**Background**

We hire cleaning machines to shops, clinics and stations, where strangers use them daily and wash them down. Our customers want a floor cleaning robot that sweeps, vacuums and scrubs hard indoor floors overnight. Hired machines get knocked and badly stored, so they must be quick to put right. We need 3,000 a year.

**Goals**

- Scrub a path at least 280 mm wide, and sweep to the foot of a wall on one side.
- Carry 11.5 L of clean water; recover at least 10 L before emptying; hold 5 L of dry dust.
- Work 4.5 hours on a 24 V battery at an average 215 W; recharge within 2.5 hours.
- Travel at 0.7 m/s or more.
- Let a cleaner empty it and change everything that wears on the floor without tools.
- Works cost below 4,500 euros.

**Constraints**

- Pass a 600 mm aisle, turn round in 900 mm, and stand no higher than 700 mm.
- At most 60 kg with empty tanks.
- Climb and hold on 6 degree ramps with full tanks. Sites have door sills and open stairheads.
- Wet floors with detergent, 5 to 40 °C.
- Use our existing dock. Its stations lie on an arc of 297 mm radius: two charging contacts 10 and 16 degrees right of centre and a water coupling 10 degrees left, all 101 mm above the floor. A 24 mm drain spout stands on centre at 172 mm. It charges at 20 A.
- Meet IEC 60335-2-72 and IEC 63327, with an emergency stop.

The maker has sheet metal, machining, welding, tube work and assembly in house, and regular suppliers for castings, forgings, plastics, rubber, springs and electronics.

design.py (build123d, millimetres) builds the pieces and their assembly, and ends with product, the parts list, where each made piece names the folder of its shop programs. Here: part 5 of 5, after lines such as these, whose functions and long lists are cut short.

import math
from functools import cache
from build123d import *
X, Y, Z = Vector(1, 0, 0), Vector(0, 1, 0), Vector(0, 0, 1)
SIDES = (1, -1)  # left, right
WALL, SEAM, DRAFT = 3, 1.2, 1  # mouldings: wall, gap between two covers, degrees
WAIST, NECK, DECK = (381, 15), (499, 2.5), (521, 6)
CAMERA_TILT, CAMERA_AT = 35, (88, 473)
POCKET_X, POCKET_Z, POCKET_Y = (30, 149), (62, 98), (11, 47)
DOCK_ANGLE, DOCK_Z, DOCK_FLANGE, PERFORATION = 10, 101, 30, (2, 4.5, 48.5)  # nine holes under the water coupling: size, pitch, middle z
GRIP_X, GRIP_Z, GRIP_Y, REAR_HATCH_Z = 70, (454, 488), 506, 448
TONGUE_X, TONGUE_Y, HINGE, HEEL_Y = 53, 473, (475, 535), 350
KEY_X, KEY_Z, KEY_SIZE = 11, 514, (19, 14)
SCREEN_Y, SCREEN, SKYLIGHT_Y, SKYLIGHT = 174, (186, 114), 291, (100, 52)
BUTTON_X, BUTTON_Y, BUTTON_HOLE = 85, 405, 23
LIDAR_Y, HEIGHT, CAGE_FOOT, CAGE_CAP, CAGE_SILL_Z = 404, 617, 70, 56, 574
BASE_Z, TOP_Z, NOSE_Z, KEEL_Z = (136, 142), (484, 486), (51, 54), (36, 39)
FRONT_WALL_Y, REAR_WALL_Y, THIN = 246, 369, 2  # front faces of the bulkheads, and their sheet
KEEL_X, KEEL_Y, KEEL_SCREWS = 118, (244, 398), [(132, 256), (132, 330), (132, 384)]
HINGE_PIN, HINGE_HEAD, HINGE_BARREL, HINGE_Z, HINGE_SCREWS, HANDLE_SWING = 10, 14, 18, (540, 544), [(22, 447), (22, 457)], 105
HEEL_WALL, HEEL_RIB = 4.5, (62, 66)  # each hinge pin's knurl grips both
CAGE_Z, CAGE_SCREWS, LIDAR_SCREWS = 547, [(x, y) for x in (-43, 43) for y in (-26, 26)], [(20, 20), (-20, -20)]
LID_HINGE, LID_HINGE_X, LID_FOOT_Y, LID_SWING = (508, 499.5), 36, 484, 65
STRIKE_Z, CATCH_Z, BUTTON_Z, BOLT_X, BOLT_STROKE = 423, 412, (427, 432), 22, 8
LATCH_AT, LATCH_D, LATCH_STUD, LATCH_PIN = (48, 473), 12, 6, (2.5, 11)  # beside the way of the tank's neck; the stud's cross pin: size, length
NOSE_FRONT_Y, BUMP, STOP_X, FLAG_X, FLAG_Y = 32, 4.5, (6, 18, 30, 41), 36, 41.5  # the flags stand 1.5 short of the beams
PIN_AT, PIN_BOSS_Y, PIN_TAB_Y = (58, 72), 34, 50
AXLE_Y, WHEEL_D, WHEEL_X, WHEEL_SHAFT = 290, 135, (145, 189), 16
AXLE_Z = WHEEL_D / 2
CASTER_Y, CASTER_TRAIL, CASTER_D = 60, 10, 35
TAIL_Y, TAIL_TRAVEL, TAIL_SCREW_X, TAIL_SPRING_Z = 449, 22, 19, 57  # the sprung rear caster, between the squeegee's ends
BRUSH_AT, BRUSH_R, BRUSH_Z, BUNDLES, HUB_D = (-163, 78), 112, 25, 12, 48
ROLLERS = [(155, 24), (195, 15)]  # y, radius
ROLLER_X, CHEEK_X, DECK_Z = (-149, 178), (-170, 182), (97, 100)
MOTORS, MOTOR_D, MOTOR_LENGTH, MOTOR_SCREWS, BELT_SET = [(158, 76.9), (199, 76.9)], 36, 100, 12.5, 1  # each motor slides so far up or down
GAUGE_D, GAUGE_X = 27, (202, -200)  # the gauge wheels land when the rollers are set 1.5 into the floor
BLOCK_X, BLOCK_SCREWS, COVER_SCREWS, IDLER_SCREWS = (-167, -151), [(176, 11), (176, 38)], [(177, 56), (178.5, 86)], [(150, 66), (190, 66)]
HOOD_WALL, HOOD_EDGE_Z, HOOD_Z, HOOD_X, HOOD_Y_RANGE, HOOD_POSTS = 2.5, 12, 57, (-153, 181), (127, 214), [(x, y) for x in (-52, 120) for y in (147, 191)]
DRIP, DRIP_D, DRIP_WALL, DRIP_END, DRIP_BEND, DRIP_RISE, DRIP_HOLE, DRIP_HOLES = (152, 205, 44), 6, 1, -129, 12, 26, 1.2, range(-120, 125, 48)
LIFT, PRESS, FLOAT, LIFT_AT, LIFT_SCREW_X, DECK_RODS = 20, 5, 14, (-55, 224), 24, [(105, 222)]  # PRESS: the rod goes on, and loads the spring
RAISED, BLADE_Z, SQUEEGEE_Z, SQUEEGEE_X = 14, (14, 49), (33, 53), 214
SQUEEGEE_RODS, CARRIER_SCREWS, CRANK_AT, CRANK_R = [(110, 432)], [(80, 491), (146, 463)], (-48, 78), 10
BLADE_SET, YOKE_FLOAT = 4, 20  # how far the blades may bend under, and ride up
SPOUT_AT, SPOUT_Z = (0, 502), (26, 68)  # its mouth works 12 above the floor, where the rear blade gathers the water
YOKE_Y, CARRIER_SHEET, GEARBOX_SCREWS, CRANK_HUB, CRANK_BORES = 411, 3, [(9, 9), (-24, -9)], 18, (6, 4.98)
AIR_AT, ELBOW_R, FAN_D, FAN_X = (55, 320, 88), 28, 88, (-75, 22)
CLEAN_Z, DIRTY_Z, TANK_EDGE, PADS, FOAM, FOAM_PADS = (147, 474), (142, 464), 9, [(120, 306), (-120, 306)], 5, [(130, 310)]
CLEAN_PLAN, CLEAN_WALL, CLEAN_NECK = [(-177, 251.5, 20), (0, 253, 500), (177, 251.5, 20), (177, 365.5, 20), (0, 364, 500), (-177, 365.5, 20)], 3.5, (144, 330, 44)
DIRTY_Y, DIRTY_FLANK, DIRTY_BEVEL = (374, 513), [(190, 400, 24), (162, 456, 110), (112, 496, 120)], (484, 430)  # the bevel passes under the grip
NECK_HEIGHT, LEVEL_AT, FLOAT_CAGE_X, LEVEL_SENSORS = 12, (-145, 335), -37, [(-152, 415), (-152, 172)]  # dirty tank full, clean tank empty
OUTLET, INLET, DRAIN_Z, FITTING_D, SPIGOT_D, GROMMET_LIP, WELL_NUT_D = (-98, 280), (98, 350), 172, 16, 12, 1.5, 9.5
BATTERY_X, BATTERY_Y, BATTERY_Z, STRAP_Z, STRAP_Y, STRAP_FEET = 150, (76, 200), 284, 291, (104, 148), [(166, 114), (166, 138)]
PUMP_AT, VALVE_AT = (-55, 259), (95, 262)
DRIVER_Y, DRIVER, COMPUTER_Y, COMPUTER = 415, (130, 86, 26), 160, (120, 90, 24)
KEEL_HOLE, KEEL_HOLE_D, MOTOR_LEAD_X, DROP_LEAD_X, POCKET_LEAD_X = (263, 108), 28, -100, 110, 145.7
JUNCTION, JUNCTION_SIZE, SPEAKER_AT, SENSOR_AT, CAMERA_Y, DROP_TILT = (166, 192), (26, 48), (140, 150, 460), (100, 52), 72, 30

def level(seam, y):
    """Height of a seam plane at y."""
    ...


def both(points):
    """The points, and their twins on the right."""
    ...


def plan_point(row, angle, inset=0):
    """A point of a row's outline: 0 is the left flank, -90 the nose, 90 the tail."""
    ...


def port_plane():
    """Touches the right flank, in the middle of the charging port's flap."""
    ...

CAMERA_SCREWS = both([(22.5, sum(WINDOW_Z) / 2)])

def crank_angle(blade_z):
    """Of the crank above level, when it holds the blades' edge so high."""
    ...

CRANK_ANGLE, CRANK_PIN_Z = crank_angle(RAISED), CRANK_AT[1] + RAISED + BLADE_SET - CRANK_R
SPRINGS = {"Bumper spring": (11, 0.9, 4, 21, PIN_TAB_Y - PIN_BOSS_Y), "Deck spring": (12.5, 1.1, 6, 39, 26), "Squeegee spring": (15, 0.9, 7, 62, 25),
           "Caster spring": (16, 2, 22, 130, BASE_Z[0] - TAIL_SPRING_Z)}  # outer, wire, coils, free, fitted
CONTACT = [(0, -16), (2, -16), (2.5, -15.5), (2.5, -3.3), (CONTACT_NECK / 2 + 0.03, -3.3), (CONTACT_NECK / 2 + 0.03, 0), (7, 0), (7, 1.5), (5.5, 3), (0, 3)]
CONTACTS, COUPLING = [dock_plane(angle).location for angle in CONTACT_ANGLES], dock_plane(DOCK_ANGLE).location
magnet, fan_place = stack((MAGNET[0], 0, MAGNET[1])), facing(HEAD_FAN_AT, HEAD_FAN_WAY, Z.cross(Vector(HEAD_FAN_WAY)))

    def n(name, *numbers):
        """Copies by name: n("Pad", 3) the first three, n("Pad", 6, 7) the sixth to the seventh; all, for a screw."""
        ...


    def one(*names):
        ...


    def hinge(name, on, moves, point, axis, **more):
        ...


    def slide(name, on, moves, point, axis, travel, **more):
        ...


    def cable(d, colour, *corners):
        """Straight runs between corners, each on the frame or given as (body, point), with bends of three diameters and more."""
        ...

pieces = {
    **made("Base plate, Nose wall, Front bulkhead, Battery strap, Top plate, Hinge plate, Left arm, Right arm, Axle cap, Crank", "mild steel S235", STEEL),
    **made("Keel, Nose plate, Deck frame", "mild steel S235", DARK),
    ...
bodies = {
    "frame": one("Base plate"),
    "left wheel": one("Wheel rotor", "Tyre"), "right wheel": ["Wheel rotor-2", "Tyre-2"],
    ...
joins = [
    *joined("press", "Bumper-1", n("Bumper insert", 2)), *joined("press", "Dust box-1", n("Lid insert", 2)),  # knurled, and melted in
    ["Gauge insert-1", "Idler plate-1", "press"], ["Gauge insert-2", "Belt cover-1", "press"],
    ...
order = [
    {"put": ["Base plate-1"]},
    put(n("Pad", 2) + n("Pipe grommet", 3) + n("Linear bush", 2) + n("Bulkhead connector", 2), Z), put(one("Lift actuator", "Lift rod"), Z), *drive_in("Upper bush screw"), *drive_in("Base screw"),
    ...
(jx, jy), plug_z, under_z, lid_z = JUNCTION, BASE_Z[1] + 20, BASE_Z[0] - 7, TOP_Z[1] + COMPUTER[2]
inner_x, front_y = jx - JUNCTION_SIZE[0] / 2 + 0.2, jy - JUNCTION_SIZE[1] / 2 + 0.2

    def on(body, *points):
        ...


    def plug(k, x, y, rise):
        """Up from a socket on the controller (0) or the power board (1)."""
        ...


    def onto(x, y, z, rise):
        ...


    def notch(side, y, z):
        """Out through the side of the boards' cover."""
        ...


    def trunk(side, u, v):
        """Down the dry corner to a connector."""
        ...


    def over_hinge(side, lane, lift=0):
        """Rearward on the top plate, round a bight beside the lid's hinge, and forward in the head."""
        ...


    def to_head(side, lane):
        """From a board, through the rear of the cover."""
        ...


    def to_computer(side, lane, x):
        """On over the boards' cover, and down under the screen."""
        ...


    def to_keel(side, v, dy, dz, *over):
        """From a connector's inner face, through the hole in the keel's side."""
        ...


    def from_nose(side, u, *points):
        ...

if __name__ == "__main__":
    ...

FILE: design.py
    in_handle = [("handle", plan_point((509, 5, 156, 63, 472, 3.75, 0.03, 2.68), a)) for a in range(-75, 60, 10)]
    lugs, socket, fan_lead = [Plane(p * Pos(0, 0, CONTACT[3][1] - 3.5)) for p in CONTACTS], port_plane().offset(-20).origin, Plane(fan_place).offset(-10).from_local_coords((-18, 18))
    round_filler = [(CLEAN_NECK[0] + CLEAN_NECK[2] / 2 + 7, CLEAN_NECK[1] + side * 28, CLEAN_Z[1] + 7) for side in SIDES]  # the left wheel's lead passes outside the clean tank's neck, below its mouth
    cables = [
        cable(8, "red", *plug(1, -36, 41, 522.5), (19, 275, 522.5), *notch(1, 275, 500.5), (168, 222, 497), (168, 222, 440), (186, 204, 380), (186, 181, 300), (186, 181, 246), (BATTERY_X + 8, 181, 246)),
        cable(7, "red", *plug(1, 10, 41, 519), (58, 378, 519), (58, 384, 519)),
        cable(7, "red", *plug(1, 33, 41, 523), (-40, 262, 523), *notch(-1, 260, 501.5), *trunk(-1, -5, 20)),
        cable(7, "orange", *plug(1, -13, 41, 523), (42, 266, 523), *notch(1, 266, 501.5), *trunk(1, -5, 12)),
        cable(5, "orange", *plug(1, -24, 42, 515), (-50, 272, 515), *notch(-1, 266.5, 503), (-158, socket.Y, 496), (-158, socket.Y, socket.Z), socket),
        cable(4, "red", *plug(1, 48, 5, 523), *plug(0, 48, -20, 523)[::-1]),
        cable(3, "grey", *plug(1, 26, -43, 512), (10, 262, 512), *plug(0, 15, -8, 512)[::-1]),
        cable(3, "green", *plug(0, 3, 43, 518), (-52, 384, 518)),
        cable(5, "yellow", *plug(1, -10, -43, 522), (104, 300, 522), *to_head(1, 2), *to_computer(1, 2, 46)),
        cable(4, "yellow", *plug(1, 9, -43, 517), (99.5, 300, 517), *to_head(1, 1), *on("head", (73.5, 376, 533), (-BUTTON_X, 368, 534), (-BUTTON_X, BUTTON_Y - 8, 536))),
        cable(3, "black", *plug(1, -35, -43, 513), (95, 300, 513), *to_head(1, 0), *on("head", (78, 380, 522), (BUTTON_X, 382, 548), (BUTTON_X, BUTTON_Y - 9, 548))),
        cable(3, "green", *plug(0, 6, 43, 514), (-60, 322, 514), (-95, 318, 510), *to_head(-1, 0), *to_computer(-1, 0, -46)),
        cable(3, "yellow", (-DRIVER[0] / 2, 394, 496), (-104, 394, 496), *over_hinge(-1, 2), *on("head", (-69, 384, 518), (-BUTTON_X, 380, 533), (-BUTTON_X, BUTTON_Y - 8, 533))),
        cable(4, "black", (-66, 63, CAMERA_SCREWS[0][1]), (-100, 63, CAMERA_SCREWS[0][1]), (-156, 100, 370), (-176, 140, 380), (-176, 236, 380), (-170, 236, 497), (-133, 284, 507), (-133, 384, 507), (-99.5, 410, 507),
              *over_hinge(-1, 1), *to_computer(-1, 1, -24)),
        cable(2, "grey", *plug(0, -33, 43, 504), (-92, 347, 504), (-92, 384, 504), *over_hinge(-1, 0, 4), *on("head", (-66, 392, 532), (0, 424, 532), (0, *HINGE), (12, *HINGE))),
        cable(2, "grey", *on("handle", (-8, 57.8, KEY_Z), (-8, 65, KEY_Z), (7, 65, KEY_Z), (7, 57.8, KEY_Z))),
        cable(2, "grey", *on("handle", (15, 57.8, KEY_Z), (15, 65, KEY_Z)), *in_handle, *on("handle", (82, HINGE[0] - 6, HINGE[1]), (HEEL_RIB[1], *HINGE))),
        cable(4, "blue", *on("head", (0, LIDAR_Y, CAGE_Z - WALL), (0, LIDAR_Y, 530), (28, 350, 534), (28, 244, 534), *onto(6, 192, lid_z, 526))),
        cable(3, "black", *on("head", (-16, SKYLIGHT_Y, 533.5), (-28, SKYLIGHT_Y, 533.5), (-28, 244, 533.5), *onto(-10, 192, lid_z, 526))),
        cable(4, "black", *on("head", (-COMPUTER[0] / 2, 155, 498), (-78, 155, 498), (-78, 155, level(DECK, 155) - 11))),
        cable(4, "black", *on("head", (0, *CAMERA_AT), (0, 106, CAMERA_AT[1]), (-86, 106, 496), (-86, 140, 498), (-COMPUTER[0] / 2, 140, 498))),
        cable(3, "black", *on("head", (143, SPEAKER_AT[1] + 18, SPEAKER_AT[2]), (143, 185, SPEAKER_AT[2]), (138, 186, 480), (104, 186, 496), (84, 166, 498), (COMPUTER[0] / 2, 166, 498))),
        cable(2.5, "black", *on("head", fan_lead, (-140, 156, 492), (-104, 156, 496), (-84, 170, 498), (-COMPUTER[0] / 2, 170, 498))),
        *[cable(6, "orange", (side * DRIVER[0] / 2, 378, 506), (side * 141, 378, 506), *way, (side * 158, 250, 494), *trunk(side, 3, 20)) for side, way in zip(SIDES, (round_filler, [(-141, 290, 501)]))],
        *[cable(3, "grey", *plug(0, x, y, rise), *([(px, py, rise)] if px else []), *notch(side, *way), *trunk(side, *place)) for x, y, rise, px, py, side, way, place in (
            (-38, -42, 514, -72, 271, -1, (271, 496.5), (-8, 7)), (-6, -42, 514, 0, 0, -1, (271, 500), (-4, 7)), (33, -42, 517, 0, 0, -1, (271, 503.5), (0, 7)),
            (20, 43, 516, -60, 278, -1, (274.5, 503.5), (4, 7)), (-48, 19, 511, -70, 290, -1, (274.5, 500), (4, 12)),
            (10, -42, 520, 50, 258, 1, (258, 500), (-8, 6)), (28, -42, 523, 50, 258, 1, (258, 503.5), (-4, 6)), (-48, 12, 525, 50, 261, 1, (261, 498), (0, 6)))],
        cable(3, "black", *plug(0, -22, -42, 510), (-64, 274.5, 508), *notch(-1, 274.5, 496.5), (-159, 232, 492), (-159, 232, 236), (-110, LIFT_AT[1], 236), (LIFT_AT[0] - 18, LIFT_AT[1], 236)),
        *[cable(2.5, "grey", *plug(0, -48, y, 506), (-84, 284, 504), (-100, 278, z), (x, 278, z), *route) for y, z, x, route in (
            (-4, 496.5, -128, onto(*LEVEL_AT, CLEAN_Z[1] + 9, 496.5)),
            *((y, z, x, [(x, v, z), (-160, v, 474), (-160, v, height + 10)]) for y, z, x, v, (_, height) in zip((-7, -10), (500, 503), (-150, -153), (REAR_WALL_Y + 3.4, REAR_WALL_Y - 1.4), LEVEL_SENSORS)))],
        *[cable(6, "orange", *to_keel(side, 12, 3, 1)[:3], (side * 70, 265, 106), (side * 90, AXLE_Y - 2, AXLE_Z), (side * (KEEL_X + 0.5), AXLE_Y, AXLE_Z)) for side in SIDES],
        *[cable(5, colour, lug.from_local_coords((-18, 0)), lug.from_local_coords((z - DOCK_Z, 0)), (40, 529, z), (x, 466, 100), (x, 400, 126), (x, jy + v, 126), (inner_x, jy + v, 126))
          for colour, lug, z, x, v in (("red", lugs[0], 66, 135, 20), ("black", lugs[1], 60, 129.5, -18))],
        cable(5, "red", *to_keel(-1, 4, -4, -5, (-136, 224, under_z - 2)), (-110, 310, 102), (FAN_X[0] - 20, 340, 90), (FAN_X[0], 340, 90)),  # stays over the raised brush deck
        cable(3, "black", *to_keel(-1, -1, -8, 2), (-102, 254, 56), (PUMP_AT[0] - 30, 254, 56)),
        cable(3, "black", *to_keel(-1, -5, -2, 8)[:3], (-84, 262, 116), (-82, 300, 116), (-100, 352, CRANK_AT[1]), (-100, 374.5, CRANK_AT[1])),
        cable(3, "black", *to_keel(1, -1, -6, -5)[:3], *onto(VALVE_AT[0], 258, KEEL_Z[1] + 46, 103)),
        cable(3, "black", *to_keel(1, -5, -3, 8)[:3], (78, 262, 124), *onto(66, 308, AIR_AT[2] + 26, 126)),
        *[cable(4, "blue", *on("brush deck", (MOTOR_LEAD_X, y, z + MOTOR_D / 2), (MOTOR_LEAD_X, y, 108), bight), (-140, jy + v, under_z - 3), (-inner_x, jy + v, under_z - 3))
          for (y, z), bight, v in zip(MOTORS, ((-134, 144, 108), (-116, 168, 108)), (-18, -12))],
        cable(3, "black", *from_nose(-1, 6, (106, BRUSH_AT[1], NOSE_Z[1] + 23.5), (106, BRUSH_AT[1], 110), (160, 100, under_z))),
        *[cable(2.5, "grey", *from_nose(side, *route)) for side in SIDES for route in (
            (-6, (FLAG_X + 3.5, 45, NOSE_Z[1] + 18), (FLAG_X + 3.5, 48, 100), (102, 53, 106), (112, 72, under_z)),
            (-2, (DROP_LEAD_X, SENSOR_AT[1], NOSE_Z[0]), (DROP_LEAD_X, SENSOR_AT[1], 72), (128, 70, under_z)),
            (2, *on("bumper", (POCKET_LEAD_X, 44, sum(POCKET_Z) / 2), (POCKET_LEAD_X, 62, sum(POCKET_Z) / 2)), (134, 72, 100), (146, 76, under_z)))],
        # Water: strainer to pump, pump to valve, valve to drip bar; the dock fills the clean tank, and drains the dirty one at its own coupling.
        cable(4, "white", (*OUTLET, CLEAN_Z[0] - 42), (*OUTLET, 90), *onto(PUMP_AT[0] - 22, PUMP_AT[1], KEEL_Z[1] + 36, 90)),
        cable(4, "white", *onto(PUMP_AT[0] + 22, PUMP_AT[1], KEEL_Z[1] + 36, 92)[::-1], (2, 260, 92), (12, VALVE_AT[1], KEEL_Z[1] + 14), (VALVE_AT[0] - 19, VALVE_AT[1], KEEL_Z[1] + 14)),
        cable(4, "white", (VALVE_AT[0], VALVE_AT[1] - 20, KEEL_Z[1] + 14), (VALVE_AT[0], 224, KEEL_Z[1] + 14), (130, 228, 56), *on("brush deck", (130, 230, 97), *onto(*DRIP[:2], DRIP[2] + DRIP_RISE + 10, 97))),
        cable(8, "white", *[Plane(COUPLING).offset(-d).origin for d in (12, 38)], (84, 450, 100), *onto(*INLET, CLEAN_Z[0] - 18, 102)),
    ]
    product = {
        "name": "Commercial floor cleaning robot", "yearly": 3000, "pieces": pieces, "bodies": bodies, "joins": joins, "order": order, "cables": cables,
        "joints": [
            hinge("left wheel", "frame", "left wheel", (sum(WHEEL_X) / 2, AXLE_Y, AXLE_Z), X), hinge("right wheel", "frame", "right wheel", (-sum(WHEEL_X) / 2, AXLE_Y, AXLE_Z), X),
            hinge("caster swivel", "frame", "caster fork", (0, CASTER_Y, 45), Z), hinge("caster wheel", "caster fork", "caster wheel", (0, CASTER_Y + CASTER_TRAIL, CASTER_D / 2), X),
            slide("rear caster", "frame", "rear plunger", (0, TAIL_Y, 100), Z, [0, TAIL_TRAVEL]),
            hinge("rear swivel", "rear plunger", "rear fork", (0, TAIL_Y, 45), Z), hinge("rear wheel", "rear fork", "rear wheel", (0, TAIL_Y + CASTER_TRAIL, CASTER_D / 2), X),
            *[hinge(f"{side} gauge wheel", "brush deck", f"{side} gauge wheel", (x, *ROLLERS[1]), X) for side, x in zip(("left", "right"), GAUGE_X)],
            hinge("side brush", "frame", "side brush", (*BRUSH_AT, NOSE_Z[1]), Z),
            slide("brush lift", "frame", "lift rod", (*LIFT_AT, BASE_Z[1]), Z, [-PRESS, LIFT]), slide("deck float", "lift rod", "brush deck", (*LIFT_AT, DECK_Z[1]), Z, [0, FLOAT]),
            *[hinge(f"{job} {part}", "brush deck", f"{job} {part}", (BLOCK_X[0], *places[k]), X) for k, job in enumerate(("sweeping", "scrubbing")) for part, places in (("roller", ROLLERS), ("rotor", MOTORS))],
            hinge("squeegee crank", "frame", "crank", (CRANK_AT[0], KEEL_Y[1], CRANK_AT[1]), -Y, range=[-88 - CRANK_ANGLE, 88 - CRANK_ANGLE]),
            slide("squeegee lift", "frame", "squeegee", (0, SQUEEGEE_RODS[0][1], 100), Z, [-RAISED - BLADE_SET, 2 * CRANK_R - RAISED - BLADE_SET]),
            hinge("fan", "frame", "impeller", (0, *AIR_AT[1:]), X), hinge("air diverter", "frame", "diverter plug", AIR_AT, Z, range=[-90, 0]),
            slide("bumper", "frame", "bumper", (0, PIN_TAB_Y, PIN_AT[1]), Y, [0, BUMP]),
            hinge("lid", "frame", "head", (LID_HINGE_X, *LID_HINGE), -X, range=[0, LID_SWING], after={"lid latch": BOLT_STROKE}, holds_by=one("Lid hinge foot", "Lid hinge arm")),
            slide("lid latch", "head", "lid bolt", (0, CAMERA_Y, BUTTON_Z[0]), Y, [0, BOLT_STROKE]),
            hinge("handle", "head", "handle", (0, *HINGE), -X, range=[0, HANDLE_SWING], holds_by=one("Left hinge", "Left hinge pin")),
            slide("tank drawer", "frame", "dirty tank", (0, DIRTY_Y[0], DIRTY_Z[0]), Y, [0, DIRTY_Y[1] - DIRTY_Y[0]], after={"tank latch": 90}, comes_out=True),
            hinge("tank latch", "dirty tank", "latch wing", (LATCH_AT[0], GRIP_Y, LATCH_AT[1]), Y, range=[0, 90], holds_by=one("Tank latch", "Latch wing")),
        ],
        "stops": [{"joint": "bumper", "at": 0, "between": one("Bumper pin", "Bumper bush")}, {"joint": "bumper", "at": BUMP, "between": one("Bumper", "Nose plate")},
                  *[{"joint": "brush lift", "at": end, "between": one("Lift rod", "Lift actuator")} for end in (-PRESS, LIFT)],
                  {"joint": "deck float", "at": 0, "between": one("Deck frame", "Lift nut")}, {"joint": "deck float", "at": FLOAT, "between": one("Deck frame", "Lift rod")},
                  {"joint": "rear caster", "at": 0, "between": one("Rear caster plunger", "Rear caster housing")}, {"joint": "rear caster", "at": TAIL_TRAVEL, "between": one("Rear caster plunger", "Base plate")},
                  {"joint": "lid", "at": 0, "between": one("Lid latch", "Battery strap")}, {"joint": "tank drawer", "at": 0, "between": ["Tank stub-1", "Pipe grommet-7"]},
                  {"joint": "lid", "at": LID_SWING, "between": one("Lid hinge arm", "Lid hinge foot")}, {"joint": "handle", "at": HANDLE_SWING, "between": one("Left hinge pin", "Left hinge")}],
        "followers": [{"joint": "squeegee lift", "between": one("Squeegee carrier", "Crank pin"), "toward": -1}],
        "couples": [{"follows": f"{job} rotor", "drive": f"{job} roller", "between": [f"Motor pulley-{k}", f"Roller pulley-{k}"], "belt": f"{job.title()} belt-1"} for k, job in ((1, "sweeping"), (2, "scrubbing"))],
        "springs": [{"copy": "Caster spring-1", "from": ["rear plunger", [0, TAIL_Y, TAIL_SPRING_Z]], "to": ["frame", [0, TAIL_Y, BASE_Z[0]]]},
                    {"copy": "Deck spring-1", "from": ["brush deck", [*LIFT_AT, DECK_Z[1]]], "to": ["lift rod", [*LIFT_AT, DECK_Z[1] + SPRINGS["Deck spring"][4]]]},
                    *[{"copy": copy, "from": ["bumper", [x, PIN_BOSS_Y, z]], "to": ["frame", [x, PIN_TAB_Y, z]]} for copy, (x, z) in zip(n("Bumper spring", 2), both([PIN_AT]))],
                    *[{"copy": copy, "from": ["squeegee", [x, y, SQUEEGEE_Z[1] + CARRIER_SHEET]], "to": ["frame", [x, y, BASE_Z[0] - 55]]} for copy, (x, y) in zip(n("Squeegee spring", 2), both(SQUEEGEE_RODS))]],
        "bends": [*[["Bristles-1", other] for other in one("Guard lip", "Brush hood", "Sweeping roller", "Bearing block", "Deck frame", "Belt cover")],
                  ["Dry hose-1", "Suction duct-1"], ["Wet hose-1", "Squeegee frame-1"]],
        "drives": [
            *[{"joint": f"{side} wheel", "by": [f"Wheel stator-{k}", f"Wheel rotor-{k}"], "rated": 4, "peak": 12, "speed": 680, "brake": True} for k, side in ((1, "left"), (2, "right"))],
            *[{"joint": f"{job} roller", "by": [f"Roller motor-{k}", f"Roller motor rotor-{k}"], "rated": 0.54, "peak": 1.2, "speed": 4860} for k, job in ((1, "sweeping"), (2, "scrubbing"))],
            {"joint": "side brush", "by": one("Side brush motor", "Side brush shaft"), "rated": 0.45, "peak": 1, "speed": 900},
            {"joint": "brush lift", "by": one("Lift actuator", "Lift rod"), "rated": 250, "peak": 350, "speed": 8, "brake": True},
            {"joint": "squeegee crank", "by": one("Crank motor", "Crank shaft"), "rated": 1.4, "peak": 2.5, "speed": 60, "brake": True},
            {"joint": "fan", "by": one("Fan housing", "Fan impeller"), "rated": 0.07, "peak": 0.12, "speed": 108000},
            {"joint": "air diverter", "by": one("Air diverter", "Diverter plug"), "rated": 0.8, "peak": 1.5, "speed": 30, "brake": True},
        ],
        "rolls": {"along": [0, -1, 0], "wheels": [["left wheel", "Tyre-1"], ["right wheel", "Tyre-2"], ["caster wheel", "Caster wheel-1"], ["rear wheel", "Rear caster wheel-1"]]},
        "tools": [{"on": "Clean tank-1", "at": [0, 309, 300], "payload_kg": 11.5}],
        "show": [
            {"move": {"brush lift": LIFT, "handle": 100}, "seconds": 1.2},
            {"move": {"brush lift": 0, "handle": 0, "squeegee crank": crank_angle(0) - CRANK_ANGLE, "air diverter": -90}, "seconds": 1.2},
            {"move": {"roll": 500, "side brush": 1080, "sweeping roller": -2160, "scrubbing roller": 2160, "fan": 3600}, "seconds": 3, "steady": True},
            {"move": {"bumper": BUMP, "brush lift": LIFT, "squeegee crank": 0}, "seconds": 0.8},
        ],
        "spec": {"size": [None, None, HEIGHT], "grams": 53000, "volts": 24, "watts": 215, "run_hours": 4.5,
                 "flows": [{"of": "air", "bar": 0.1, "in": mouth, "out": [FAN_X[1] - 6, *AIR_AT[1:]], "open": {"air diverter": angle}, "shut": {"air diverter": -90 - angle}, "bore": 18}
                           for mouth, angle in (([*SPOUT_AT, SPOUT_Z[0] + 4], -90), ([0, 180, HOOD_Z + 10], 0))]},
    }
